**Hand-over note: parts washer for a rail and heavy-engine repair works**

The customer cleans engine blocks, heat exchangers and railway parts by hand lance. They want an industrial ultrasonic immersion washer: a heated bath that takes a whole load at once and runs closed. Others in the trade have asked too, so plan for 12 a year.

**Load and handling**
- Loads up to 2.4 x 1.6 m and 1.2 m high, 3 t, fully covered by the bath.
- An overhead crane serves the spot: 4 t, 5 m under the hook. They also have a movable platform, 1 m high.
- Nothing handled in daily use or weekly cleaning may exceed 25 kg a person.

**Bath**
- Water with alkaline detergent, oil and sludge, up to 70 °C. From 20 to 60 °C in 8 hours, overnight.
- Ultrasound of 25 to 32 kHz, at least 2.5 W per litre of tank.
- Empty within an hour. Their drain hose ends in a male G2 1/2 thread, the overflow hose in a male G2.

**Site**
- Floor space 4.1 x 2.8 m; 2.5 m high when closed.
- The slab takes 40 kN at any one support. The empty machine may weigh 3.5 t.
- 400 V three-phase, fused at 160 A.
- Wet hall, two shifts. Dripping loads pass over the machine.
- Main switch and emergency stop 0.6 to 1.9 m above the floor (EN 60204-1).
- Whatever the sound wears out must be changeable on site within a shift.

**Price:** upper middle of the market. They pay for uptime, not for looks.

**Our means:** a general fabrication shop with machining, sheet, tube and welding work, assembly and electrical benches. Outside we have the usual foundries, moulders, rubber and plastics converters, platers, extruders, board makers and catalogue suppliers.

## Design

## What a 3 t load makes of the tank

The tank is 2800 x 1900 x 1623 mm inside, 8634 litres. That leaves 200 mm at each end of the load, where the grid's hangers stand, and room for heaters and sound sources along one wall. Brim-full, the water presses 15.9 kPa on the floor and 36 kN on each long wall.

The working level is 1520 mm. A 3 t steel load displaces 0.38 m³, which would raise the bath 71 mm (0.38 / 5.32 m²). An overflow slot at 1540 mm takes the surplus, and even if it clogs, the level stays below the brim.

## Four choices that set the layout

| Question | Taken | Weighed against | Why that loses |
|---|---|---|---|
| Getting the load in | Loose grid, hung from the crane | Built-in lift | It must raise 34 kN by 1.7 m, and the crane is still needed to load it |
| Closing the bath | Three lift-off lids | One sliding lid | It needs 2 m beside the tank; the site is only 0.9 m wider than the tank |
| Placing the sound | Sealed emitter boxes in the bath | Transducers bonded under the tank | Cavitation pits the radiating sheet, which would then be the tank itself |
| Holding the walls | 3 mm sheet with four belts of tube | Plain plate | Held only at floor and rim it needs 11 mm to stay under 140 MPa: 1.3 t of wall against 0.65 t |

The belts stand closer low down. The worst strip between them is 380 mm high and sees about 67 MPa at its lower edge.

## A hot tank on a cold frame

Nine bearers at a pitch of 350 mm carry the floor. The 310 mm between them gives the sheet 85 MPa (qL²/12 on 3 mm). They lie on two girders, and these on the cross members of a base frame with eight levelling feet. At 70 °C the tank grows 2.4 mm in length, so only the middle bearer is welded to the girders; the others slide.

## Keeping 3 t away from heaters and emitters

Everything delicate sits under the grid or along the rear wall. Wall emitters stand 82 mm proud, so five fenders stand 97 mm proud and leave a lane of 1803 mm. Their sloped tops lead the load in. The floor emitters' faces end 15 mm below the grid bars.

The grid has nine bars of 16 x 100 mm. Hung from its ends with 3 t spread on it, each bar carries 3.75 kN, the grid's own weight included, over 2742 mm: 1.29 kN m, or 48 MPa. The holes in the four hangers' eyes lie just above the overflow's level.

## 25 kW of sound that can be unbolted

Twelve boxes hold 20 transducers each: 240 x 104 W = 25 kW, or 2.9 W per litre. Six hang on the rear wall and six lie on the floor. All are bolted through the rear wall, with their nuts behind removable panels, so the floor has no hole but the drain. Once its cable is free, a wall box comes off after two nuts, a floor box after one.

Six generators of 4.2 kW each feed two boxes.

## Heat within a 160 A supply

Warming 7900 litres by 40 K with seven 9 kW heaters takes 5.8 hours (7900 x 4.19 x 40 / 63 kW), or about 6 with steel and losses. With one heater dead it still takes less than 8. Seven heaters at 13 A, six generators at 7 A and the controls at 1 A draw 134 A.

A level switch 300 mm above the highest heater and a separate limiter cut the heat. The stop button drops heat and sound.

The switchgear has its own bay at the right end, behind a partition. Four fans blow filtered air in; it leaves through slots at the rear.

## Materials and processes at twelve a year

Hardly any special tooling pays at this volume, so most pieces are cut, folded, sawn or turned.

| Pieces | Material | Process and what it asks |
|---|---|---|
| Frame, bearers, belts | Stainless 304 tube | Sawn and TIG welded; closed tubes are vented for welding |
| Tank, rim, lids, panels | 304 sheet, 1.5 to 3 mm | Laser and brake; inside radius of one thickness |
| Grid, lid eyes | 304 flat bar; 6, 8 and 12 mm plate | Sawn; laser cut, the bearers with slots that locate the bars |
| Emitter boxes and their fixings | 316L | Laser and brake; turned |
| Sockets, foot bushes | 304 | Turned; a heater socket's seat and thread in one chucking |
| Transducer horns, back masses | Aluminium 7075-T6, steel 42CrMo4 | Turned; ceramic's seat and thread in one chucking |
| Gaskets | FKM | Cut from sheet; metal stops set the squeeze |
| Insulation | 25 mm EPDM foam | Cut to fit between belts and bearers, with notches and holes for sockets and emitter nuts |
| Lid mats | 15 mm chloroprene foam, which stands oil | Cut with holes for handles and eyes; glued on |
| Generator cases, heat sinks | Galvanised sheet, aluminium 6063 | Laser and brake; sawn extrusion |

Bought: heaters, sensors, drain valve, piezo rings, glands, feet, fans, handles, power modules, ring cores, touch screen, switchgear, the crane's spreader and a four-leg sling for the lids.

## Order of assembly

1. Weld the base, fit the feet and level it.
2. Weld the tank with its belts, sockets and drain; plug its openings and test it full.
3. Set the tank on the girders and weld its middle bearer. Add posts, rails, bay sheets and rim, then passivate.
4. Glue on the insulation.
5. Draw up the transducers on the bench, bond them, and wire and close each box.
6. Fit emitters, heaters, sensors and valve; repeat the leak test.
7. Fit switchgear, generators and the control panel, then test and tune.
8. Hang the other panels; set in grid and lids.

## Check against the brief

| Target | Verdict |
|---|---|
| Load 2.4 x 1.6 x 1.2 m, covered | Met: 2754 mm between hangers, 1803 mm lane, 1315 mm of bath over the grid |
| 3 t | Met when spread out; met by estimate for a block of 1500 x 600 mm up to 220 mm off the middle, see below |
| Crane, 4 t and 5 m | To be weighed with the spreader: grid and load are 3.44 t. Raised clear of the rim, the eyes are 3.71 m up, which leaves 1.29 m for spreader and slings |
| 25 kg a person | Masses to be checked again once the fans are hooded: now a lid is about 39 kg for two, the service panel with its fans about 43 kg for two. The lids' handles lie 1.05 m in from the long sides, too far across a hot bath, and serve only to carry a lid on the floor. Over the bath the crane lifts each lid by four eyes, 0.3 m in from the long sides; the reach to those is to be tested |
| 60 °C in 8 hours | Met by calculation: about 6 hours |
| 70 °C bath | To be tested on the transducers' epoxy bonds, and with alkaline detergent, oil and sludge on the FKM gaskets |
| 25 to 32 kHz, 2.5 W per litre | To be tested: designed for 28 kHz and 2.9 W per litre |
| Empty in an hour | To be tested: about 25 minutes estimated through the valve's 63 mm bore |
| Hose threads | Met: female G2 1/2 and G2 |
| 4.1 x 2.8 x 2.5 m | Met: 3.68 x 2.47 x 2.19 m over handles and screen hood; 3.83 m long while the drain lever is open |
| 40 kN a support | Not shown: worst foot estimated at 35 kN with the load spread out, but at about 39 kN under a compact block in the middle ((150 - 132) MPa x 109 cm³ / 0.5 m = 3.9 kN more), and higher with the block to one side. That case has to be worked out, with more feet if one passes 40 kN, and then tested |
| 3.5 t empty | Met: the pieces add up to about 2.98 t |
| 160 A | Met: 134 A |
| Switch heights | Met: both 1.66 m |
| Wear parts changed in a shift | To be tested |
| Wet hall | Missed: tape seals the bay's two removable panels, but the air slots and fan openings are open to splashes. Both need splash-proof hoods, with filters changed from outside. The hoods' openings and the filters' seats have to be worked out so that the fans still keep the bay cool enough for the heater breakers; spray and cooling are then to be tested |
| Price | Not costed: material, bought parts and hours are to be added up before release |

Trade-offs and weak spots:

- **Compact loads.** A 3 t block of 1500 x 600 mm would give 8 mm bars on 6 mm bearers an estimated 140 MPa in the middle and 195 MPa when it stands 220 mm to one side. As 304 yields at about 210 MPa, bars and bearers are twice as thick, to stay below half of that. This halves the load's share, while the grid's own weight still adds 6 to 7 MPa: (195 - 7) / 2 + 6 = 100 MPa, and 73 MPa in the middle. Heavy pieces must stand in the middle. Such a block also takes the main cross members to about 150 MPa.
- **Slings.** The hangers take upright slings only, so the crane needs a spreader. We supply it with the machine, bought and marked for 4 t, with a central eye and four hooks 2762 x 1105 mm apart. It may weigh 0.5 t, as the crane has 0.55 t to spare, and measure 1.2 m from the crane's hook to the hangers' eyes. That leaves ample room: a steel tube of 200 x 100 x 8 mm bears the 33.8 kN over 2.76 m at about 105 MPa, under half of the 235 MPa at which S235 yields, and weighs 0.1 t; two cross arms of the same tube, 1.1 m long, add 0.08 t. The hangers stand only 15 mm from the end walls, and one end has less, down to nothing, when the grid is set down off centre. Common hooks are too thick for that, so these need flat noses, and the grid needs end lugs that keep the gap open, which the model lacks so far; hooking on is to be tested.
- **Lids.** Their skin is nearly as hot as the bath, and bare metal at 70 °C burns in about a second. A 15 mm foam mat keeps the top at about 33 °C in a hall at 20 °C (20 + 50 x 0.1 / 0.4). Eyes and edges stay hot: gloves.
- **Fan filters.** They sit inside the service panel, which must come off to clean them. That bares the switchgear, until the hoods bring them outside.
- **Heater breakers.** They carry 13 A and are good for only 14 to 15 A in the warm bay. When the mains reach 440 V they carry 14.3 A, so they must become C25, with wires and cables checked to suit.
- **Generators.** Their output is calculated, and must be tuned and measured on a first emitter.

## Air openings still to change

The model that follows has no hoods over its fans and air slots. This holds up its release.

design.py (build123d, millimetres) builds the pieces and their assembly, and ends with product, the parts list, where each made piece names the folder of its shop programs. Its other words: bodies: what moves as one, the first standing still; joins: how the copies of a body hold; joints: a tree, each at 0 in the pose drawn; after: joints that move first; holds_by: the pair that keeps a setting, or hand, or load; loose: taken away before the rest moves; stops: copies that meet at the end of a range; order: each copy with the way it comes from, and how far; show: about six seconds of the product at work; carries: the load of its use; yearly: how many are made in a year; spec: the ratings, loads, sizes and flows of such a product; drives: what moves each axis; tools: tool points with their payload; harnesses: wires and cables with their ends, holds and runs, cut to length. Part 1 of 5:

FILE: design.py
"""Ultrasonic immersion parts washer: 8,634 litres, 25 kW of ultrasound, 63 kW of heating."""
import math

from build123d import *


# ---------------------------------------------------------------- main sizes
LENGTH, WIDTH, HEIGHT = 3650, 2400, 2090
OVERHANG = 25
BODY_X, BODY_Y = LENGTH / 2 - OVERHANG, WIDTH / 2 - OVERHANG
SKIN = 1.5  # cladding and lids
CLEAR = {4: 4.5, 5: 5.5, 6: 6.6, 8: 9}  # clearance holes
BUTTON_HEAD = {4: (7.6, 2.2, 2.5), 5: (9.5, 2.75, 3), 6: (10.5, 3.3, 4), 8: (14, 4.4, 5)}  # ISO 7380: across, high, key
# Button screws go in with medium thread lock; the panels', which come out for service, with anti-seize.
SCREWS = {"Lid handle screw": (8, 16), "Panel screw": (6, 12), "Panel handle screw": (6, 12), "Rack screw": (6, 12), "Earth bar screw": (5, 16),
          "Fan screw": (5, 12), "Plate screw": (5, 8), "Isolator screw": (4, 20), "Isolator body screw": (5, 8), "Screen screw": (4, 6), "Cover screw": (4, 6),
          "Sink screw": (4, 10), "Module screw": (5, 12), "Board screw": (4, 10), "Coil screw": (6, 16)}
TAPPING_SCREW = (4.8, 13, 9.1, 4)  # across, long; head across, high
G_HALF, G_TWO, G_DRAIN, G_UNION = 20.96, 59.61, 75.18, 87.88  # ISO 228: G1/2, G2, G2 1/2, G3
G_FINE, G_COARSE = 1.814, 2.309

# ---------------------------------------------------------------- base and frame; tubes are wide, high, wall
RAIL = (80, 120, 3)
CROSS, MAIN_CROSS, GIRDER = (60, 120, 3), (100, 120, 8), (60, 120, 4)
BEARER = (40, 80, 3)  # their open ends take the bars by which the tank is craned in
BELT = (100, 50, 3)
TOP_RAIL = (60, 60, 2)
CARRIER, CARRIER_WALL, CARRIER_GAUGE = 40, 6, 22  # equal angle, and its line of holes from the heel
POST, POST_WALL = 70, 2
TUBE_CORNER = 1.5  # outer corner radius, in walls
BASE_Z = 120
BASE_TOP = BASE_Z + RAIL[1]
END_CROSS_X, MID_CROSS_X = 1690, 655
BAY_CROSS_X = 1290
CROSS_X = (-END_CROSS_X, -MID_CROSS_X, MID_CROSS_X, BAY_CROSS_X, END_CROSS_X)
CROSS_LENGTH = 2 * (BODY_Y - RAIL[0])
FOOT_Y = 1050
FEET = [(x, s * FOOT_Y) for s in (-1, 1) for x in CROSS_X if x != BAY_CROSS_X]  # full and loaded, the worst takes 35 kN, and the main cross members see 132 MPa
FOOT_D, FOOT_HIGH, FOOT_THREAD, FOOT_TOP = 95, 26, 24, 190
BUSH_D, BUSH_LONG, BUSH_COLLAR_D, BUSH_COLLAR = 40, 30, CROSS[0], 8  # the collar reaches under both webs of the thin-walled tubes
THIN_NUT = (FOOT_THREAD, 36, 12)  # ISO 4035 M24: thread, across flats, high
GIRDER_Y = 550
GIRDER_LENGTH = END_CROSS_X + BAY_CROSS_X + CROSS[0]
SILL_LENGTH = END_CROSS_X - BAY_CROSS_X - CROSS[0]
CORNER_X, CORNER_Y = BODY_X - POST / 2, BODY_Y - POST / 2
BAY_POST_X, END_POST_Y = 1360, 550
POST_X = (-CORNER_X, -755, 255, BAY_POST_X, CORNER_X)
POST_Y = (-CORNER_Y, END_POST_Y, CORNER_Y)
POSTS = [(x, s * CORNER_Y) for s in (-1, 1) for x in POST_X] + [(x, END_POST_Y) for x in (-CORNER_X, CORNER_X, BAY_POST_X)]
RIM_SHEET, RIM_SKIRT, RIM_RETURN = 2, 60, OVERHANG - 3  # the rim is set on 4.5 mm gauge strips in the panels' slot, and tacked to the top rails
POST_TOP = HEIGHT - RIM_SHEET - TOP_RAIL[1]
TOP_RAIL_X, TOP_RAIL_Y = BODY_X - SKIN - TOP_RAIL[0] / 2, BODY_Y - SKIN - TOP_RAIL[0] / 2
VENT_HOLE = 6  # lets the welding gas out of closed tubes

# ---------------------------------------------------------------- tank; heights count from its floor
TANK_L, TANK_W, TANK_H, TANK_SHEET = 2800, 1900, 1623, 3
TANK_X = -195
WALL_X, WALL_Y = TANK_L / 2 + TANK_SHEET, TANK_W / 2 + TANK_SHEET
FLOOR_Z = BASE_TOP + GIRDER[1] + BEARER[1] + TANK_SHEET
FLOOR_LAND = 12  # the floor stands out for the fillet weld
LEDGE, END_LEDGE, LEDGE_LAND = 76, 44, 8  # the tank's lip at the long walls, where the lids overlap it by 60, and at the ends; the rim's share of it
LEDGE_Z = FLOOR_Z + TANK_H
BEARERS, BEARER_PITCH = 9, 350
BELT_Z = (290, 590, 1020, TANK_H - TANK_SHEET - BELT[1] / 2)
SOCKET_Y = 905  # heaters and sensors lie along the rear wall, clear of the load
HEATER_Z = {1: (105, 205, 380, 480), -1: (105, 205, 380)}  # right and left wall
SENSOR_Z = {1: (680, 780, 880, 1480), -1: ()}  # limiter, level switch, Pt100, level probe
HEATER_SOCKET = (G_TWO, 75, 68, 34)  # thread, outside, spigot, length
SENSOR_SOCKET = (G_HALF, 35, 28, 32)
SPIGOT_PLAY = 0.4
HEATER_LONG, HEATER_TUBE, HEATER_CIRCLE, HEATER_HEAD, HEATER_POCKET = 1000, 8.5, 42, 72, (8, 400)
GASKET, GASKET_GAP = 2.5, 2  # metal meets metal when a gasket is squeezed by a fifth
HEATER_GASKET, HEATER_RECESS = (67, 60), 70
HEATER_GLAND, SENSOR_GLAND, SENSOR_NECK = (64, 90), 16, 30
SENSOR_SIZES = {"Temperature limiter": (10, 150, 64, 56), "Level switch": (17, 100, 32, 60), "Temperature probe": (6, 140, 44, 44),
                "Level probe": (4, 100, 32, 50)}  # probe and head, across and long
FORK_GAP, FORK_LONG = 11, 38
REST_X, REST_WIDE, REST_HIGH, REST_PLATE, REST_HOLE = 600, 85, 530, 6, 54
FENDERS, FENDER_PLATE, FENDER_PROUD, FENDER_RAMP = 5, 8, 97, (1470, 1608)  # they leave the load a lane of 1803
FENDER_HOLE, FENDER_CLIP = 60, 25
WEIR, WEIR_Z = (400, 24), 1540  # the overflow slot in the left wall, 20 above the working level
TROUGH_WIDE, TROUGH_OUT, TROUGH_Z, TROUGH_SHEET = 430, 180, (1440, 1566), 2
OVERFLOW_D, OVERFLOW_WALL, OVERFLOW_LONG, OVERFLOW_U = 60.3, 2, 1520, 170  # DN50
OVERFLOW_AT = (OVERFLOW_U, -BELT[0] - OVERFLOW_D / 2)  # along the wall and out from it: the pipe lies on the stiffeners
OUTFALL_D, OUTFALL_SOCKET, OUTFALL_REACH, OUTFALL_THREAD = 72, (44, 60), 77, 24  # the overflow's elbow
OUTFALL_Z = TROUGH_Z[0] + TROUGH_SHEET - OVERFLOW_LONG - OUTFALL_SOCKET[0]
DRAIN_X, DRAIN_D, DRAIN_WALL, ELBOW_R = -1225, 76.1, 3.6, 95  # DN65
DRAIN_Z = -TANK_SHEET - BEARER[1] - DRAIN_D / 2  # welded under the last bearer, which keeps the load of valve and hose off the floor sheet
NECK_LONG = -DRAIN_Z - ELBOW_R
DRAIN_PIPE, UNION_BOSS, UNION_RECESS, UNION_GASKET = 125, 20, 80, (78, 70)
UNION_FLATS, UNION_THREAD, UNION_COLLAR, UNION_LIP = 100, 13, (85, 6), 6
VALVE_LONG, VALVE_BALL, VALVE_BORE, VALVE_STEM, VALVE_TOP, VALVE_LEVER, VALVE_THREAD = 170, 104, 63, 18, 92, 250, 28
VALVE_X = TANK_X + DRAIN_X - ELBOW_R - DRAIN_PIPE - VALVE_LONG / 2
FOAM, FOAM_HOLE, FOAM_PLAY = 25, 50, 2
BANDS = list(zip((0, *(z + BELT[1] / 2 for z in BELT_Z)), (z - BELT[1] / 2 for z in BELT_Z)))
TRAY_LONG, TRAY_WIDE, TRAY_HIGH, TRAY_Y = 2980, 60, 40, 1070
TIE_SLOT, TIE_BRIDGE, TIES, TIE_PITCH = (12, 5), 20, 13, 230
RISER, RISER_LONG, RISER_Z, RISER_ROWS, RISER_PITCH = (120, 20), 1500, 1115, 30, 50  # carries the cables up the tank's right end
RISER_X, RISER_LANES = TANK_X + WALL_X + BELT[0] + RISER[1], (690, 750)  # its face; y of the emitters' cables and of the others
FLAT = (30, 6)  # flat bars that cables are tied to
SUPPLY_RUNG_Z, HEATER_RUNG_Y, RUNG_BRIDGE = (650, 1100), 1030, 36

# ---------------------------------------------------------------- lids and grid
LIDS, LID_PITCH, LID_L, LID_W, LID_HIGH = 3, 957, 954, 2020, 26
LID_HANDLE_X, LID_HANDLE_SPAN, LID_HANDLE_HIGH, HANDLE_D = 402, 280, 88, 20
LID_EYE, LID_EYE_Y, LID_MAT = (50, 70, 6, 25), 900, 15  # eye: wide, high, thick, hole; it stands over a rib's end
RIB_LONG, RIB_WIDE, RIB_HIGH, RIB_SHEET = 1880, 50, 22, 2.5  # they back the handles, and drip condensate into the bath
LID_LIFT, GRID_LIFT = 1800, 1700
GRID_Y, GRID_HIGH = -45, 205
GRID_BARS, GRID_PITCH, GRID_BAR = 9, 221, (16, 100)  # thick enough not to tip sideways between the bearers when the grid hangs, and to see 100 MPa under a compact 3 t block
GRID_END_X, GRID_PLATE, GRID_RELIEF, GRID_HEEL, GRID_HOLE = 1371, 12, (80, 25), (65, 90), 80
GRID_BEARER_X = (-GRID_END_X, -2 * BEARER_PITCH, 0, 2 * BEARER_PITCH, GRID_END_X)
GRID_L, GRID_W = 2 * GRID_END_X + GRID_PLATE, (GRID_BARS - 1) * GRID_PITCH + GRID_BAR[0]
HANGER, HANGER_Y, HANGER_FOOT, HANGER_EYE, HANGER_EYE_Z = (60, 8), 2.5 * GRID_PITCH, 35, (90, 45), 1565
PAYLOAD = 3000

# ---------------------------------------------------------------- emitters: x along the box, the cable at its -x end, z from its back to its face
WALL_EMITTER_L, FLOOR_EMITTER_L, EMITTER_W, EMITTER_H, EMITTER_SHEET = 900, 1600, 200, 75, 2
WALL_EMITTERS, WALL_EMITTER_PITCH, WALL_EMITTER_Z = 6, 460, 1010
FLOOR_EMITTER_X, NECK_D, NECK_REACH, FLOOR_EMITTER_SLIDE = (-1030, -550, -200, 200, 550, 1030), 30, 115, 175  # between the grid's bearers
FLOOR_EMITTER_Y = TANK_W / 2 - NECK_REACH - FLOOR_EMITTER_L / 2
SKID, SKID_LONG, SKID_SPAN = (30, 15, 3), 2300, 6 * GRID_PITCH  # the angles that the floor emitters lie on
TOE_LAP, TOE_THROAT, TOE_PLAY, TOE_LEAD, TOE_DROP = 22, 5, 0.5, 4, 13
STUB_X, STUD_X, STUB_THREAD, STUB_LONG, STUB_BORE, STUB_HOLE = -400, 250, 24, 49, 14.5, 27
STUB_FLANGE_D, STUB_FLANGE, STUB_SPIGOT = 50, 5, 20
STUB_LAND, STUB_RELIEF, STUB_TAPPED = 34, (21, 3), 12
STUB_NUT = (STUB_THREAD, 36, 40)  # thread, across flats, high: it stands 15 out of the insulation, for an open spanner
GASKET_BAND = 12
STUB_GLAND, STUB_GLAND_THREAD, STUB_GLAND_BORE = (18, 20), (16, 8), 7.4  # across flats and high; M16 x 1.5 and its length
EMITTER_BACK = GASKET_GAP + STUB_FLANGE
TRANSDUCERS, TRANSDUCER_ROW = 20, 38  # two staggered rows in each box, 240 of 104 W in all
TRANSDUCER_STEP = {WALL_EMITTER_L: 35, FLOOR_EMITTER_L: 72}  # the last bond lies 80 from the end seam
HORN_D, HORN_LONG, HORN_RIM, HORN_NECK, HORN_TAPPED = 66, 33, 5, 14, 19  # bonded to the face, the stack has its parallel resonance at 28 kHz
RING_D, RING_THICK, SLEEVE_BORE = 50, 6.5, 14.2
FOIL, FOIL_TAB, FOIL_TAB_ASIDE, STRIP_WIDE, STRIP_END = 0.3, 6, 8, 8, 17.5
LAYER = RING_THICK + FOIL
MASS_LONG, PIN_KEY, PIN_KEY_SPAN, PIN_KEY_Z = 18, 6, 36, 25  # holes for pin spanners, as deep as wide
BOLT_D, BOLT_PITCH, BOLT_LONG, BOLT_THREADED = 14, 1.5, 29, 20  # drawn up to 45 kN, which keeps 26 MPa on the rings

# ---------------------------------------------------------------- panels
PANEL_GAP, PANEL_RETURN = 3, 40  # a push of 300 N in the middle gives the returns 95 MPa
PANEL_Z, PANEL_TOP = BASE_TOP + 2, HEIGHT - 40
SEAT_BAR, SEAT_IN = (8, 30), 1
PANEL_HOOK, PANEL_LIFT = (12, 4), 25  # the tooth that catches behind the seat; room to lift the panel off it
SEAL_TAPE, SEAL_IN = (12, 4.5), 12  # the panels' folded edges squeeze it by a third
PANEL_SCREW_Z, PANEL_SCREW_IN, PANEL_HOLE = 258, 55, 8
SIDE_BAYS = [((a + b) / 2, b - a - POST) for a, b in zip(POST_X, POST_X[1:])]  # middle and width of each opening
END_BAYS = [((a + b) / 2, b - a - POST) for a, b in zip(POST_Y, POST_Y[1:])]
SIDE_OPEN, WIDE_OPEN, CONTROL_OPEN = (w for _, w in SIDE_BAYS[1:])
SERVICE_OPEN, HEATER_OPEN = (w for _, w in END_BAYS)
STIFFENER_Z, STIFFENER_LONG, STIFFENER = 1050, 1560, (40, 18)
DRAIN_WINDOW, DRAIN_WINDOW_AT, OUTFALL_HOLE = (380, 204), (-400, 372), 90
SLOT, SLOT_PITCH, SLOT_ROWS, SLOT_Z = (110, 6), (125, 14), 36, 1720  # air outlets
BAY_FAN, FAN_FLANGE = (160, 60, 138.5, 5), 6  # square, deep, screw square, holes
FAN_AT = [(u, z) for u in (-447, 336) for z in (375, 563)]  # on the service panel
FAN_TIE_U = (-405, -120, 375)  # tie slots in the panel's stiffener
FAN_BOX, FAN_BOX_AT, FAN_WAYS = (18, 36, 20), (86, 43), 5  # terminal box on the ring, with an entry above and below; ways of the fans' plug
GUARD_WIRE, GUARD_SPOKE, GUARD_RINGS, GUARD_PITCH = 1.8, 3, 8, 8.5
FILTER_DEEP, FILTER_RIM, FILTER_CORNER, FILTER_HOOK, FILTER_HOOK_U = 25, 3, 35, (10, 2, 0.8, 12), 35  # hook: wide, thick, barb, root
PULL_U, PULL_Z, PULL_SPAN, PULL_OUT, PULL_DROOP = 468, 1465, 210, 55, 35
HOOD_W, HOOD_TOP, HOOD_BOTTOM, HOOD_BROW, HOOD_FACE, HOOD_TILT = 245, 1980, 1753, 22, 224, 18
SCREEN, SCREEN_GLASS, SCREEN_DOWN = (228, 170, 8), (172, 128), 102
SCREEN_BODY, SCREEN_SCREWS, SCREEN_WINDOW = (190, 132, 38), (210, 152), (226, 206)
CONTROL_Z, STOP_U, ISOLATOR_U = 1662, -64, 51
STOP_HOLE, STOP_BARREL, STOP_DISC, STOP_CAP, STOP_TRAVEL = 22.5, 22, 62, 40, 5  # IEC 60947-5-1, 22 mm
ISOLATOR_PLATE, ISOLATOR_THICK, ISOLATOR_KNOB, ISOLATOR_SCREWS, ISOLATOR_SHAFT, ISOLATOR_HOLE = 92, 6, 86, 68, 10, 14
DISC_SIGN, DISC_SIGN_U, DISC_SIGN_Z, SIGN_THICK = 96, 84, 1506, 0.3
TRIANGLE_SIGN, FRONT_SIGN_AT, END_SIGN_AT = 140, (-30, 1798), (0, 1355)
EARTH_STUD_AT, EARTH_STUD, STUD_FLANGE, LUG = (-110, 1250), (8, 16), 3, 2
EARTH_NUT = (8, 13, 6.8, 9.2)  # ISO 7040: thread, across flats, hexagon, high

# ---------------------------------------------------------------- electrical bay
BAY_X, BAY_Y = BAY_POST_X - POST / 2, END_POST_Y + POST / 2
BAY_MIDDLE = END_BAYS[0][0]
BAY_LAP, BAY_FLOOR_SHEET, BAY_FLOOR_DEEP, DIVIDER_DEEP = 40, 2, 404, 440
RACK_X, DIVIDER_X = BAY_POST_X + CARRIER / 2, BAY_X + 5 + DIVIDER_DEEP / 2
GENERATORS, GENERATOR_PITCH, GENERATOR_Z = 6, 266, 600
PLATE_W, PLATE_H, PLATE_SHEET, PLATE_Z = 1560, 1100, 5, 1440
PLATE_SCREWS = [(u, v) for v in (-530, 530) for u in (-640, 0, 640)]
DIN_U, DIN_V, DIN_LONG, DIN_SCREWS = -105, (270, 25, -255), 1050, (-380, 0, 380)
DIN_WIDE, DIN_HIGH, DIN_CROWN, DIN_SHEET, RAIL_SLOT = 35, 7.5, 27, 1, (15, 6.2)  # EN 60715
DUCT, DUCT_V, DUCT_LONG = 60, (470, -110), 1400
FIELD_DUCT, FIELD_DUCT_U, FIELD_DUCT_V, FIELD_DUCT_LONG = 100, -50, -440, 1450
DUCT_WALL, DUCT_SLOT, DUCT_PITCH, DUCT_SCREW_IN, DUCT_LIP = 2, 14, 25, 100, 1.5
RISER_DUCT_AT, RISER_DUCT_LONG = (-(DUCT_LONG + DUCT) / 2 - DUCT_WALL, sum(DUCT_V) / 2), DUCT_V[0] - DUCT_V[1] + DUCT
EARTH_BAR, EARTH_BAR_AT, EARTH_BAR_SCREWS, EARTH_WAYS, EARTH_PITCH = (25, 230, 10), (-735, -265), 210, 7, 26
ENTRY, ENTRY_AT = (86, 112), (1450, PLATE_Z + FIELD_DUCT_V)
ENTRY_HOLES = {"Floor emitters": (-20, 0, 22), "Wall emitters": (-20, 33, 22), "Right heaters": (20, -33, 23), "Left heaters": (20, 0, 20), "Sensors": (20, 33, 14)}
GLAND_AT, GLAND_THREAD, FRAME_STUD_AT = (1590, -1020), 50, (-1120, 1270)
ISOLATOR_BODY, ISOLATOR_POLES, ISOLATOR_TERMINAL = (112, 108), 34, 62
ISOLATOR_EARS, ISOLATOR_EAR_SCREWS, ISOLATOR_SOCKET = (152, 76, 4.5), (136, 56), 24
BRACKET_WEB, BRACKET_HIGH, BRACKET_LAP, BRACKET_SHEET = 172, 100, 20, 4
PLUG_PITCH, PLUG_HIGH, PLUG_DEEP, RJ45 = 5.08, 15.4, 8, (11.9, 6.9, 14)  # sockets for pluggable terminals and for IEC 60603-7
SCREEN_POWER_U, SCREEN_DATA_U, PLC_DATA_AT, STOP_BLOCK, STOP_TERMINALS = -70, -30, (54, 30), (30, 44, 56), (4, 7, 42, 4)
# Units on the rails: wide, high, deep; rows of terminals on the upper and the lower face (ways, pitch, depth, entry); finish; what is bought
POLES, COIL = (3, 18, 40, 10), (4, 8, 9, 4)
BREAKER = ((54, 85, 70), [POLES, (3, 18, 12, 10)], "white plastic")  # twin terminals
CONTACTOR = ((55, 122, 120), [POLES, COIL], "dark grey plastic")
FUSE = ((81, 90, 70), [(3, 27, 40, 10), (3, 27, 24, 10)], "light grey plastic")
DEVICES = {
    "Distribution block": ((105, 90, 80), [(3, 35, 45, 14), (3, 35, 24, 12), (3, 35, 8, 10)], "light grey plastic", "distribution block 3-pole 400 V 192 A"),
    "Generator fuse": (*FUSE, "fuse base 3-pole D02 with gG 50 A links, 400 V 50 kA"),
    "Heater fuse": (*FUSE, "fuse base 3-pole D02 with gG 63 A links, 400 V 50 kA"),
    "Generator contactor": (*CONTACTOR, "contactor 3-pole 60 A AC-1 with mirror contact, coil 24 V"),
    "Heater master contactor": ((120, 158, 132), [(3, 40, 45, 12), COIL, (3, 40, 24, 12)], "dark grey plastic", "contactor 3-pole 125 A AC-1 with mirror contact, coil 24 V"),
    "Heater contactor": (*CONTACTOR, "contactor 3-pole 80 A AC-1, coil 24 V"),
    "Control breaker": (*BREAKER, "current-limiting circuit breaker 3-pole 6 A 400 V, 100 kA without back-up fuse"),
    "Generator breaker": (*BREAKER, "circuit breaker 3-pole C10 400 V"),
    "Heater breaker": (*BREAKER, "circuit breaker 3-pole C20 400 V"),
    "Power supply": ((63, 125, 114), [(4, 8, 40, 5)], "aluminium", "DIN rail power supply 400 V three-phase to 24 V 240 W"),
    "Circuit protector": ((72, 90, 70), [(10, 6.5, 30, 4)], "light grey plastic", "electronic circuit breaker 24 V, five channels of 2 to 6 A"),
    "Safety relay": ((45, 100, 115), [(8, 5, 30, 3), (8, 5, 50, 3)], "yellow plastic", "safety relay 24 V, two channels, two outputs with contactor monitoring"),
    "PLC": ((130, 100, 75), [(16, 5, 24, 3), (16, 5, 38, 3)], "dark grey plastic", "PLC 24 V, 14 inputs, 10 outputs, Ethernet"),
    "Temperature module": ((45, 100, 75), [(6, 5, 38, 3)], "dark grey plastic", "PLC module for Pt100, 24 V"),
    "Fan socket": ((36, 70, 45), [(3, 6.2, 20, 4)], "green plastic", f"rail terminal module with a {FAN_WAYS}-way pluggable socket"),
    "Control terminals": ((182, 50, 42), [(29, 6.2, 20, 4)], "grey plastic", "terminal strip 29-way 2.5 mm2 24 A with plug-in bridges"),
    "Generator terminals": ((157, 56, 47), [(25, 6.2, 22, 5)], "grey plastic", "terminal strip 25-way 4 mm2 32 A; every fourth way and the last are PE terminals, joined by their rail feet"),
    "Heater terminals": ((240, 56, 47), [(29, 8.2, 22, 6)], "grey plastic", "terminal strip 29-way 6 mm2 41 A; every fourth way and the last are PE terminals, joined by their rail feet"),
    "Wide wire holder": ((54, 44, 70), [(3, 15, 40, 11.6)], "grey plastic", "wire holder for DIN rail, 3 x 50 mm2"),
    "End clamp": ((10, 50, 36), [], "grey plastic", "screw end clamp for DIN rail")}
# On each rail, rows of units that stand side by side: where the row begins, then its units
SWITCHGEAR = [
    [(-630, "Distribution block"), (-506, "Generator fuse"), (-398, "Generator contactor"), (-304, "Wide wire holder"), (-223, "End clamp", "Heater master contactor", "End clamp"),
     (-76.5, "Heater fuse"), (32, "Heater contactor"), (138, "Heater fuse"), (248, "Heater contactor")],
    [(-604.5, "Control breaker"), (-397.5, *["Generator breaker"] * GENERATORS), (32.5, *["Heater breaker"] * len(HEATER_Z[1] + HEATER_Z[-1]))],
    [(-588, "Power supply"), (-520, "End clamp", "Fan socket", "Circuit protector", "Safety relay", "PLC", "Temperature module", "Generator terminals", "Control terminals", "Heater terminals", "End clamp")]]
ENTRY_DEEP = 10

CASE_W, CASE_H, CASE_D, CASE_SHEET, COVER_SHEET = 224, 440, 150, 2, 1
CASE_EAR, CASE_EAR_Y, CASE_SCREWS, CASE_LIP, COVER_SCREW_Y = (18, 24), (-200, 150), 244, 18, 209
KEYHOLE_EAR, KEYHOLE, KEYHOLE_DROP = (20, 44), 12, 12
BAFFLE_SHEET, BAFFLE_FOOT, BAFFLE_GAP = 1, 16, 0.5
BAFFLE_WINDOWS = (((92, 16), (46, 28)), ((60, 10), (-5, 100)))  # size and place: air for the coils; air for the board, and the fan's lead
CASE_FAN, CASE_FAN_AT = (120, 25, 105, 4.3), (-46, 70)
CASE_SLOT, CASE_SLOT_PITCH, CASE_SLOTS = (100, 6), 9, 10
OUTLET_ROWS, OUTLET_PITCH, OUTLETS = ((36, 48), (120, 36)), 10, 20  # middle and length of the slots under and over the board
SINK_W, SINK_L, SINK_H, SINK_BASE, SINK_FINS, SINK_FIN, SINK_LEG = 90, 300, 55, 15, 7, 3, 10
SINK_AT, SINK_SCREWS, SINK_TAPPED = (-62, -20), [(-40, -130), (40, 130)], 11
MODULE, MODULE_EAR, MODULE_SCREWS, MODULE_LID, MODULE_POSTS = (45, 107, 17), 3, 93, (83, 13), 32  # Econo 2 housing
PIN, PIN_HOLE, PIN_GRID, PIN_ROW, PIN_END = 1.1, 1.7, 3.81, 20.95, 39.6
MODULE_PINS = ([(-PIN_ROW, k * PIN_GRID) for k in range(8, -8, -3)] + [(k * PIN_GRID, -PIN_END) for k in (-2, 2, 3)]
               + [(PIN_ROW, k * PIN_GRID) for k in (-9, -8, -7, -6, -5, -3, -2, 0, 1, 3, 4)] + [(k * PIN_GRID, PIN_END) for k in (4, 2, -2, -4)])
PILLAR = SINK_H + MODULE[2]
BOARD, BOARD_AT, BOARD_CORNER, BOARD_HOLE, KEY_HOLE, POST_HOLE = (190, 340, 2), (-11, 46), 3, 4.3, 9, 2.6
BOARD_TOP = CASE_SHEET + PILLAR + BOARD[2]
PILLARS = [(-86, 177), (46, 184)]  # between the fuses and behind the output sockets; they earth the case
# Sockets along the board's upper edge: middle, and width of the window in the case.
MAINS_SOCKET, CONTROL_SOCKET, OUTPUT_SOCKETS, WINDOW_HIGH, WINDOW_UP = (-70, 44), (-7, 29), (49, 64), 22, 6
OUTPUT_X, OUTPUT_Y, OUTPUT_PITCH, OUTPUT_WINDOW_HIGH, OUTPUT_WINDOW_UP, DRIVER_SLOT = (34, 64), 209, 9.52, 24, 10, 6
COIL_TERMINAL_X, COIL_TERMINAL_Y, FAN_SOCKET_AT = 75, {"Primary winding": -96, "Secondary winding": -66, "Choke winding": 61}, (24, -80)
TRIMMER_AT, TRIMMER_SCREW, TRIMMER_HOLE = {"frequency": (16, 1), "power": (4, 54)}, (3, -1), 8
TRANSFORMER_AT, CHOKE_AT = (46, -81), (46, 61)
FERRITE, POWDER_CORE, WINDING = (102, 66, 30), (102, 57, 33), 3  # rings: outside, bore, high; build of a winding
CHOKE_WINDING, HOLDER_DISC, HOLDER_THICK, HOLDER_BOSS, HOLDER_TAPPED = 4.5, 88, 6, 46, 17
HOLDER_POST, POST_TAPPED = 18, 11
LEAD_ANGLE, LEAD_GAP, LEAD_WINDOW = 50, (6, 3), (24, 8)
COIL_HIGH = FERRITE[2] + 4 * WINDING
COIL_Z = CASE_SHEET + HOLDER_THICK + COIL_HIGH / 2


# ================================================================ features that many pieces share
CUT = Mode.SUBTRACT
FRONT = Plane.XZ  # x across, y up, normal toward the viewer


def spaced(count, pitch, middle=0):
    return [middle + (k - (count - 1) / 2) * pitch for k in range(count)]


def about(size, middle=0):
    return middle - size / 2, middle + size / 2


def corners(wide, high, middle=(0, 0)):
    return [(u, v) for u in about(wide, middle[0]) for v in about(high, middle[1])]


def mirrored(half):
    """A section from its right half."""
    return half + [(-v, z) for v, z in half[::-1]]


def block(x, y, z, mode=Mode.ADD):
    """A box between two values on each axis."""
    with Locations(tuple(sum(span) / 2 for span in (x, y, z))):
        Box(*(abs(b - a) for a, b in (x, y, z)), mode=mode)


def rounds(d, start, end, at=((0, 0),), plane=Plane.XY, mode=Mode.ADD):
    """Cylinders square to a plane."""
    with BuildSketch(plane.offset(start)) as circles:
        with Locations(*at):
            Circle(d / 2)
    extrude(circles.sketch, end - start, dir=plane.z_dir, mode=mode)


def holes(d, start, end, at=((0, 0),), plane=Plane.XY):
    if at:
        rounds(d, start, end, at, plane, CUT)


def pads(size, radius, start, end, at=((0, 0),), plane=Plane.XY, mode=Mode.ADD):
    """Rectangles with round corners, square to a plane."""
    with BuildSketch(plane.offset(start)) as outline:
        with Locations(*at):
            RectangleRounded(size[0], size[1], radius)
    extrude(outline.sketch, end - start, dir=plane.z_dir, mode=mode)


def slots(size, start, end, at, plane=Plane.XY, turn=0):
    with BuildSketch(plane.offset(start)) as outline:
        with Locations(*at):
            SlotOverall(*size, rotation=turn)
    extrude(outline.sketch, end - start, dir=plane.z_dir, mode=CUT)


def hexagon(flats, start, end, plane=Plane.XY, mode=Mode.ADD):
    with BuildSketch(plane.offset(start)) as outline:
        RegularPolygon(flats / 2, 6, major_radius=False)
    extrude(outline.sketch, end - start, dir=plane.z_dir, mode=mode)


def prism(points, start, end, plane=Plane.XY, mode=Mode.ADD):
    with BuildSketch(plane.offset(start)) as outline:
        Polygon(*points, align=None)
    extrude(outline.sketch, end - start, dir=plane.z_dir, mode=mode)


def turned(points, mode=Mode.ADD):
    """A profile of (diameter, z), revolved about z."""
    with BuildSketch(Plane.XZ) as profile:
        Polygon(*[(d / 2, z) for d, z in points], align=None)
    revolve(profile.sketch, Axis.Z, mode=mode)


def quarter_groove(radius, wide, start, end, first):
    """The track of a stop pin, a quarter turn from the angle first."""
    with BuildSketch(Plane.XY.offset(start)) as track:
        with BuildLine(mode=Mode.PRIVATE) as path:
            CenterArc((0, 0), radius, first, 90)
        SlotArc(path.edges()[0], wide)
    extrude(track.sketch, end - start, dir=(0, 0, 1), mode=CUT)


def folded(points, sheet, start, end, plane):
    """Folded sheet: it lies left of the line through the points, and each inside radius is one thickness."""
    line = [Vector(*p) for p in points]
    ways = [(b - a).normalized() for a, b in zip(line, line[1:])]
    lefts = [Vector(-w.Y, w.X) for w in (ways[0], *ways, ways[-1])]
    other = [p + (a + b) * (sheet / (1 + a.dot(b))) for p, a, b in zip(line, lefts, lefts[1:])]
    with BuildSketch(plane.offset(start)) as section:
        Polygon(*[(p.X, p.Y) for p in line + other[::-1]], align=None)
        for k in range(1, len(line) - 1):
            outside, inside = (line[k], other[k]) if ways[k - 1].cross(ways[k]).Z > 0 else (other[k], line[k])
            fillet(section.vertices().sort_by_distance(inside)[0], sheet)
            fillet(section.vertices().sort_by_distance(outside)[0], 2 * sheet)
    extrude(section.sketch, end - start, dir=plane.z_dir)


def channel(wide, high):
    """The outer line of a U that stands on its web."""
    return [(-wide / 2, high), (-wide / 2, 0), (wide / 2, 0), (wide / 2, high)]


def arch(wide, top, foot):
    """The outer line of a U that stands on its legs."""
    return [(wide / 2, foot), (wide / 2, top), (-wide / 2, top), (-wide / 2, foot)]


def tube(section, length, mitred=False):
    """Rectangular tube along x, about the origin; mitres leave its -y side the longer."""
    wide, high, wall = section
    pads((wide, high), TUBE_CORNER * wall, *about(length), plane=Plane.YZ)
    pads((wide - 2 * wall, high - 2 * wall), (TUBE_CORNER - 1) * wall, *about(length), plane=Plane.YZ, mode=CUT)
    if mitred:
        end = length / 2
        prism([(-end - 1, -wide / 2 - 1), (end + 1, -wide / 2 - 1), (end - wide - 1, wide / 2 + 1), (wide - end + 1, wide / 2 + 1)], -high, high, mode=Mode.INTERSECT)


def vent(section):
    holes(VENT_HOLE, -section[1], 0)


# ================================================================ base and frame
def vented_tube(section, length, mitred=False):
    with BuildPart() as part:
        tube(section, length, mitred)
        vent(section)
    return part.part


def make_long_base_rail():
    return vented_tube(RAIL, 2 * BODY_X, mitred=True)


def make_end_base_rail():
    return vented_tube(RAIL, 2 * BODY_Y, mitred=True)


def cross_member(section):
    with BuildPart() as part:
        tube(section, CROSS_LENGTH)
        holes(BUSH_D, -section[1], 0, [(y, 0) for y in about(2 * FOOT_Y)])  # where there is no foot, they drain the tube
    return part.part


def make_cross_member():
    return cross_member(CROSS)


def make_main_cross_member():
    return cross_member(MAIN_CROSS)


def make_bay_sill():
    return vented_tube(RAIL, SILL_LENGTH)


def make_girder():
    return vented_tube(GIRDER, GIRDER_LENGTH)


def make_post():
    return vented_tube((POST, POST, POST_WALL), POST_TOP - BASE_TOP)


def make_long_top_rail():
    return vented_tube(TOP_RAIL, 2 * TOP_RAIL_X + TOP_RAIL[0])


def make_cross_top_rail():
    return vented_tube(TOP_RAIL, 2 * TOP_RAIL_Y - TOP_RAIL[0])


def make_foot_bush():
    spigot = BUSH_D - SPIGOT_PLAY
    with BuildPart() as part:
        turned([(FOOT_THREAD, -BUSH_COLLAR), (BUSH_COLLAR_D, -BUSH_COLLAR), (BUSH_COLLAR_D, 0), (spigot, 0), (spigot, BUSH_LONG - 1), (spigot - 2, BUSH_LONG), (FOOT_THREAD, BUSH_LONG)])
    return part.part


def make_levelling_foot():
    with BuildPart() as part:
        turned([(0, 0), (FOOT_D - 6, 0), (FOOT_D - 6, 4), (FOOT_D, 4), (FOOT_D, 18), (36, FOOT_HIGH), (FOOT_THREAD, FOOT_HIGH), (FOOT_THREAD, FOOT_TOP), (0, FOOT_TOP)])
        fillet(part.edges().filter_by(GeomType.CIRCLE).filter_by_position(Axis.Z, 17, 19), 10)
        hexagon(FOOT_THREAD + 0.5, FOOT_HIGH, FOOT_HIGH + 12)
    return part.part


def panel_screws(opening):
    """Where the screws stand along a panel's lower edge."""
    count = 4 if opening > HEATER_OPEN else 2
    return spaced(count, round((opening - 2 * PANEL_SCREW_IN) / (count - 1)))


def panel_seat(opening):
    with BuildPart() as part:
        block(about(opening - 2 * SEAT_IN), (0, SEAT_BAR[0]), (0, SEAT_BAR[1]))
        holes(6, -SEAT_BAR[0], 0, [(u, PANEL_SCREW_Z - BASE_TOP) for u in panel_screws(opening)], FRONT)
    return part.part


def make_side_seat():
    return panel_seat(SIDE_OPEN)


def make_wide_seat():
    return panel_seat(WIDE_OPEN)


def make_control_seat():
    return panel_seat(CONTROL_OPEN)


def make_end_seat():
    return panel_seat(SERVICE_OPEN)


def make_corner_seat():
    return panel_seat(HEATER_OPEN)


# ================================================================ tank; the origin is the middle of its floor
# All emitters are bolted through the rear wall, and their nuts are reached behind the rear panels.
WALL_EMITTER_X = spaced(WALL_EMITTERS, WALL_EMITTER_PITCH)
NECKS = [(x, SKID[1] + EMITTER_H / 2) for x in FLOOR_EMITTER_X]
STUBS, STUDS = ([(x, WALL_EMITTER_Z - along) for x in WALL_EMITTER_X] for along in (STUB_X, STUD_X))
PORTS = NECKS + STUBS + STUDS


def make_tank_floor():
    with BuildPart() as part:
        pads((2 * (WALL_X + FLOOR_LAND), 2 * (WALL_Y + FLOOR_LAND)), 5, -TANK_SHEET, 0)
        holes(DRAIN_D + SPIGOT_PLAY, -TANK_SHEET, 0, [(DRAIN_X, 0)])
    return part.part


def tank_wall(length, lip_length, ledge):
    """A wall along x with its wet face at y = 0 and its lip folded out toward -y; the lip's ears close the corners."""
    folded([(0, 0), (0, TANK_H), (-ledge, TANK_H)], TANK_SHEET, *about(length), Plane.YZ)
    block(about(lip_length), (-ledge, -3 * TANK_SHEET), (TANK_H - TANK_SHEET, TANK_H))


def make_tank_front_wall():
    with BuildPart() as part:
        tank_wall(2 * WALL_X, TANK_L + 2 * END_LEDGE, LEDGE)
    return part.part


def make_tank_rear_wall():
    with BuildPart() as part:
        tank_wall(2 * WALL_X, TANK_L + 2 * END_LEDGE, LEDGE)
        holes(STUB_HOLE, 0, TANK_SHEET, PORTS, FRONT)
    return part.part


def tank_end_wall(side):
    with BuildPart() as part:
        tank_wall(TANK_W, TANK_W + 6 * TANK_SHEET, END_LEDGE)
        for socket, heights in ((HEATER_SOCKET, HEATER_Z), (SENSOR_SOCKET, SENSOR_Z)):
            holes(socket[2] + SPIGOT_PLAY, 0, TANK_SHEET, [(side * SOCKET_Y, z) for z in heights[side]], FRONT)
    return part.part


def make_tank_left_wall():
    with BuildPart() as part:
        add(tank_end_wall(-1))
        pads(WEIR, 6, 0, TANK_SHEET, [(0, WEIR_Z + WEIR[1] / 2)], FRONT, CUT)
    return part.part


def make_tank_right_wall():
    return tank_end_wall(1)


def make_floor_bearer():
    return vented_tube(BEARER, 2 * (WALL_Y + FLOOR_LAND))


def make_long_stiffener():
    return vented_tube(BELT, 2 * (WALL_X + BELT[0]), mitred=True)


def make_end_stiffener():
    return vented_tube(BELT, 2 * (WALL_Y + BELT[0]), mitred=True)


def weld_socket(thread, outside, spigot, length):
    with BuildPart() as part:
        turned([(thread, -TANK_SHEET), (spigot, -TANK_SHEET), (spigot, 0), (outside, 0), (outside, length - 0.5), (outside - 1, length), (thread, length)])
    return part.part


def make_heater_socket():
    with BuildPart() as part:
        add(weld_socket(*HEATER_SOCKET))
        holes(HEATER_RECESS, HEATER_SOCKET[3] - GASKET_GAP, HEATER_SOCKET[3])
    return part.part


def make_sensor_socket():
    return weld_socket(*SENSOR_SOCKET)


def make_heater_rest():
    with BuildPart() as part:
        block(about(REST_PLATE), (-REST_WIDE, 0), (0, REST_HIGH))
        holes(REST_HOLE, *about(REST_PLATE), [(SOCKET_Y - TANK_W / 2, z) for z in HEATER_Z[1]], Plane.YZ)
    return part.part


def make_fender():
    """A fin on the rear wall, proud of emitters, heaters and probes; its ramp leads grid and load into their lane."""
    with BuildPart() as part:
        prism([(0, FENDER_CLIP), (0, FENDER_RAMP[1]), (-FENDER_PROUD, FENDER_RAMP[0]), (-FENDER_PROUD, 0), (-FENDER_CLIP, 0)], *about(FENDER_PLATE), Plane.YZ)
        holes(FENDER_HOLE, *about(FENDER_PLATE), [(SOCKET_Y - TANK_W / 2, z) for z in HEATER_Z[1]], Plane.YZ)
    return part.part


def make_emitter_skid():
    """An angle about its heel; it stands on the short leg."""
    wide, high, wall = SKID
    with BuildPart() as part:
        block(about(SKID_LONG), (0, wide), (0, wall))
        block(about(SKID_LONG), (0, wall), (0, high))
    return part.part


def make_overflow_trough():
    """Floor and cheeks of the box behind the weir."""
    low, high = TROUGH_Z
    with BuildPart() as part:
        folded([(u, low + z) for u, z in channel(TROUGH_WIDE, high - TROUGH_SHEET - low)], TROUGH_SHEET, 0, TROUGH_OUT - TROUGH_SHEET, FRONT)
        fillet(part.edges().filter_by(Axis.X).group_by(Axis.Z)[-1].group_by(Axis.Y)[0], TROUGH_SHEET)
        holes(OVERFLOW_D + SPIGOT_PLAY, low, low + TROUGH_SHEET, [OVERFLOW_AT])
    return part.part


def make_overflow_hood():
    """Closes the box, so that no vapour gets behind the panels."""
    low, high = TROUGH_Z
    with BuildPart() as part:
        folded([(0, high), (-TROUGH_OUT, high), (-TROUGH_OUT, low)], TROUGH_SHEET, *about(TROUGH_WIDE), Plane.YZ)
    return part.part


def make_overflow_pipe():
    return ring(OVERFLOW_D, OVERFLOW_D - 2 * OVERFLOW_WALL, OVERFLOW_LONG)


def make_overflow_elbow():
    """The pipe's socket looks up, and the G2 port for the hose toward -y; the overflow has no valve."""
    bore = OVERFLOW_D - 2 * OVERFLOW_WALL
    with BuildPart() as part:
        with BuildLine(Plane.YZ) as path:
            FilletPolyline((0, OUTFALL_SOCKET[1]), (0, 0), (-OUTFALL_REACH, 0), radius=OUTFALL_D / 2 + 4)
        with BuildSketch(Plane.XY.offset(OUTFALL_SOCKET[1])):
            Circle(OUTFALL_D / 2)
            Circle(bore / 2, mode=CUT)
        sweep(path=path.wire())
        holes(OVERFLOW_D + SPIGOT_PLAY, *OUTFALL_SOCKET)
        holes(G_TWO, OUTFALL_REACH - OUTFALL_THREAD, OUTFALL_REACH, plane=FRONT)
    return part.part


def ring(outside, bore, high):
    with BuildPart() as part:
        rounds(outside, 0, high)
        holes(bore, 0, high)
    return part.part


def make_drain_neck():
    return ring(DRAIN_D, DRAIN_D - 2 * DRAIN_WALL, NECK_LONG)


def make_drain_elbow():
    with BuildPart() as part:
        with BuildSketch():
            Circle(DRAIN_D / 2)
            Circle(DRAIN_D / 2 - DRAIN_WALL, mode=CUT)
        revolve(axis=Axis((-ELBOW_R, 0, 0), (0, 1, 0)), revolution_arc=90)
    return part.part


def make_drain_pipe():
    """It ends in the male half of a flat-sealing G3 union."""
    bore, boss, seat = DRAIN_D - 2 * DRAIN_WALL, DRAIN_PIPE - UNION_BOSS, DRAIN_PIPE - GASKET_GAP
    with BuildPart() as part:
        turned([(bore, 0), (DRAIN_D, 0), (DRAIN_D, boss - 6), (G_UNION, boss), (G_UNION, DRAIN_PIPE - 1.5), (G_UNION - 3, DRAIN_PIPE),
                (UNION_RECESS, DRAIN_PIPE), (UNION_RECESS, seat), (bore, seat)])
    return part.part


def make_union_gasket():
    return ring(*UNION_GASKET, GASKET)


def make_drain_valve_nut():
    """Captive behind the valve's collar; it draws the valve onto the pipe, so that the valve itself is never turned."""
    face, (_, collar) = VALVE_LONG / 2, UNION_COLLAR
    with BuildPart() as part:
        hexagon(UNION_FLATS, face - collar - UNION_LIP, face + UNION_THREAD, Plane.YZ)
        holes(DRAIN_D + SPIGOT_PLAY, 0, face, plane=Plane.YZ)
        holes(G_UNION, face - collar, face + UNION_THREAD, plane=Plane.YZ)
    return part.part


def make_drain_valve_body():
    with BuildPart() as part:
        rounds(VALVE_BALL + 14, -52, 52, plane=Plane.YZ)
        chamfer(part.edges().filter_by(GeomType.CIRCLE), 12)
        hexagon(88, -VALVE_LONG / 2, 0, Plane.YZ)
        rounds(DRAIN_D, 0, VALVE_LONG / 2, plane=Plane.YZ)
        rounds(UNION_COLLAR[0], VALVE_LONG / 2 - UNION_COLLAR[1], VALVE_LONG / 2, plane=Plane.YZ)
        rounds(40, 0, VALVE_TOP - 10)
        rounds(70, VALVE_TOP - 10, VALVE_TOP)
        Sphere(VALVE_BALL / 2 + 0.05, mode=CUT)
        holes(VALVE_BORE, *about(VALVE_LONG), plane=Plane.YZ)
        holes(G_DRAIN, -VALVE_LONG / 2, VALVE_THREAD - VALVE_LONG / 2, plane=Plane.YZ)
        holes(VALVE_STEM + 0.1, 0, VALVE_TOP)
        quarter_groove(26, 8.1, VALVE_TOP - 6, VALVE_TOP, 90)
    return part.part


def make_drain_valve_lever():
    """Ball, stem and lever, shut."""
    with BuildPart() as part:
        Sphere(VALVE_BALL / 2)
        rounds(VALVE_STEM, 0, VALVE_TOP + 14)
        holes(VALVE_BORE, *about(VALVE_BALL), plane=FRONT)
        pads((30, VALVE_LEVER + 15), 12, VALVE_TOP + 1, VALVE_TOP + 9, [(0, (VALVE_LEVER - 15) / 2)])
        rounds(8, VALVE_TOP - 5, VALVE_TOP + 1, [(0, 26)])
    return part.part


def make_immersion_heater():
    """Three hairpins on a G2 plug, round the pocket of its own cut-out; z = 0 is the sealing face. A box spanner passes over the head while the gland is out."""
    reach, half = HEATER_CIRCLE / 2 * math.cos(math.radians(30)), HEATER_CIRCLE / 4
    with BuildPart() as part:
        rounds(G_TWO, -24, 0)
        rounds(HEATER_POCKET[0], -HEATER_POCKET[1], -24)
        hexagon(75, 0, 16)
        turned([(0, 16), (50, 16), (50, 40), (HEATER_HEAD, 40), (HEATER_HEAD, 116), (HEATER_HEAD - 8, 124), (0, 124)])
        rounds(24, -HEATER_GLAND[0], 0, [(0, HEATER_GLAND[1])], Plane.YZ)  # cable gland, turned to its cable entry or tray
        for angle in (0, 120, 240):
            plane = Plane.XZ.rotated((0, 0, angle)).offset(reach)
            with BuildLine(plane) as path:
                Line((-half, -24), (-half, half - HEATER_LONG))
                ThreePointArc((-half, half - HEATER_LONG), (0, -HEATER_LONG), (half, half - HEATER_LONG))
                Line((half, half - HEATER_LONG), (half, -24))
            with BuildSketch(Plane(plane.from_local_coords((-half, -24)))):
                Circle(HEATER_TUBE / 2)
            sweep(path=path.wire())
    return part.part


def make_heater_gasket():
    return ring(*HEATER_GASKET, GASKET)


def sensor(probe_d, probe_long, head_d, head_long):
    """A probe on a G1/2 plug, sold with its ISO 1179-2 seal; z = 0 is the sealing face."""
    top = SENSOR_NECK + head_long
    with BuildPart() as part:
        turned([(0, -probe_long), (probe_d, -probe_long), (probe_d, -14), (G_HALF, -14), (G_HALF, 0), (14, 0), (14, SENSOR_NECK), (head_d, SENSOR_NECK), (head_d, top - 4), (head_d - 8, top), (0, top)])
        hexagon(27, 0, 10)
        rounds(16, -head_d / 2 - SENSOR_GLAND, 0, [(0, SENSOR_NECK + head_long / 2)], Plane.YZ)  # cable gland
    return part.part


def make_temperature_limiter():
    return sensor(*SENSOR_SIZES["Temperature limiter"])


def make_level_switch():
    """A vibrating fork, which foam and sludge don't bridge."""
    probe_d, probe_long, *_ = size = SENSOR_SIZES["Level switch"]
    with BuildPart() as part:
        add(sensor(*size))
        block(about(FORK_GAP), about(probe_d), (-probe_long, FORK_LONG - probe_long), CUT)
    return part.part


def make_temperature_probe():
    return sensor(*SENSOR_SIZES["Temperature probe"])


def make_level_probe():
    return sensor(*SENSOR_SIZES["Level probe"])


def make_cable_tray():
    with BuildPart() as part:
        folded(channel(TRAY_WIDE, TRAY_HIGH), SKIN, *about(TRAY_LONG), Plane.YZ)
        slots(TIE_SLOT, 0, SKIN, [(x, y) for x in spaced(TIES, TIE_PITCH) for y in about(TIE_BRIDGE)])  # for cable ties; they drain it too
    return part.part


def make_cable_riser():
    """Stands on its flanges, so that a tie can be threaded behind the web."""
    with BuildPart() as part:
        folded(channel(*RISER), SKIN, *about(RISER_LONG), Plane.YZ)
        slots(TIE_SLOT, 0, SKIN, [(x, y) for x in spaced(RISER_ROWS, RISER_PITCH) for lane in about(RISER_LANES[1] - RISER_LANES[0]) for y in about(TIE_BRIDGE, lane)])
    return part.part


def make_cable_rung():
    with BuildPart() as part:
        block(about(CONTROL_OPEN), about(FLAT[0]), (0, FLAT[1]))
        slots((14, 6), 0, FLAT[1], [(x, 0) for x in about(RUNG_BRIDGE)], turn=90)
    return part.part


# ---------------------------------------------------------------- insulation, between the stiffeners and between the bearers
def long_insulation(band, pierced=False):
    low, high = BANDS[band]
    with BuildPart() as part:
        block(about(2 * (WALL_X + FOAM)), (-FOAM, 0), (low + FOAM_PLAY, high - FOAM_PLAY))
        holes(FOAM_HOLE, 0, FOAM, [(x, z) for x, z in PORTS if pierced and low < z < high], FRONT)
    return part.part

def end_insulation(band, side):
    """Notches that are open to the rear edge pass the sockets."""
    low, high = BANDS[band]
    with BuildPart() as part:
        block(about(2 * WALL_Y - FOAM_PLAY), (-FOAM, 0), (low + FOAM_PLAY, high - FOAM_PLAY))
        for socket, heights in ((HEATER_SOCKET, HEATER_Z), (SENSOR_SOCKET, SENSOR_Z)):
            wide, at = socket[1] + 3 * FOAM_PLAY, [(side * WALL_Y, z) for z in heights[side] if low < z < high]
            if at:
                slots((2 * (WALL_Y - SOCKET_Y) + wide, wide), 0, FOAM, at, FRONT)
    return part.part


def floor_insulation(start, hole=0, at=()):
    with BuildPart() as part:
        block(about(BEARER_PITCH - BEARER[0] - 2 * FOAM_PLAY), (start, WALL_Y), (-FOAM, 0))
        holes(hole, -FOAM, 0, at)
    return part.part


def make_front_insulation_a():
    return long_insulation(0)


def make_rear_insulation_a():
    return long_insulation(0, pierced=True)


def make_long_insulation_b():
    return long_insulation(1)


def make_front_insulation_c():
    return long_insulation(2)


def make_front_insulation_d():
    return long_insulation(3)


def make_rear_insulation_c():
    return long_insulation(2, pierced=True)


def make_rear_insulation_d():
    return long_insulation(3, pierced=True)


def make_end_insulation_a():
    return end_insulation(0, 1)


def make_left_insulation_b():
    return end_insulation(1, -1)


def make_left_insulation_c():
    return end_insulation(2, -1)


def make_left_insulation_d():
    """One half lies on each side of the overflow trough."""
    low, high = BANDS[3]
    with BuildPart() as part:
        block((FOAM_PLAY / 2, WALL_Y - FOAM_PLAY / 2), (-FOAM, 0), (low + FOAM_PLAY, high - FOAM_PLAY))
        block((0, TROUGH_WIDE / 2 + FOAM_PLAY), (-FOAM, 0), (TROUGH_Z[0] - FOAM_PLAY, high), CUT)
    return part.part


def make_right_insulation_b():
    return end_insulation(1, 1)


def make_right_insulation_c():
    return end_insulation(2, 1)


def make_right_insulation_d():
    return end_insulation(3, 1)


def make_floor_insulation():
    return floor_insulation(-WALL_Y)


def make_drain_insulation():
    return floor_insulation(FOAM_PLAY / 2, 84, [(0, 0)])


# ================================================================ rim, lids and grid
WELL_X, WELL_Y = TANK_L / 2 + END_LEDGE - LEDGE_LAND, TANK_W / 2 + LEDGE - LEDGE_LAND


def rim(length, deep, well, lapped):
    """A side of the rim along x, its skirt at y = 0 and its top at z = 0. well: where the recess for the lids begins and ends."""
    bend, end = 2 * RIM_SHEET, length / 2
    with BuildPart() as part:
        folded([(deep, LEDGE_Z - HEIGHT), (deep, 0), (0, 0), (0, -RIM_SKIRT), (RIM_RETURN, -RIM_SKIRT)], RIM_SHEET, -end, end, Plane.YZ)
        mitres = [(bend - end, -1), (end - bend, -1), (end - bend, bend), (well[1] + bend, deep - bend), (well[1], deep - bend), (well[1], deep + 1),
                  (well[0], deep + 1), (well[0], deep - bend), (well[0] - bend, deep - bend), (bend - end, bend)]
        prism(mitres, -RIM_SKIRT - 1, 1, mode=Mode.INTERSECT)
        block(about(length - 2 * RIM_SHEET * lapped), (0, RIM_SHEET), (bend - RIM_SKIRT, -bend))  # the skirts meet at the corners
    return part.part


def make_front_rim():
    return rim(LENGTH, WIDTH / 2 - WELL_Y, about(2 * WELL_X, TANK_X), False)


def make_rear_rim():
    return rim(LENGTH, WIDTH / 2 - WELL_Y, about(2 * WELL_X, -TANK_X), False)


def make_left_rim():
    return rim(WIDTH, LENGTH / 2 - WELL_X + TANK_X, about(2 * WELL_Y), True)


def make_right_rim():
    return rim(WIDTH, LENGTH / 2 - WELL_X - TANK_X, about(2 * WELL_Y), True)
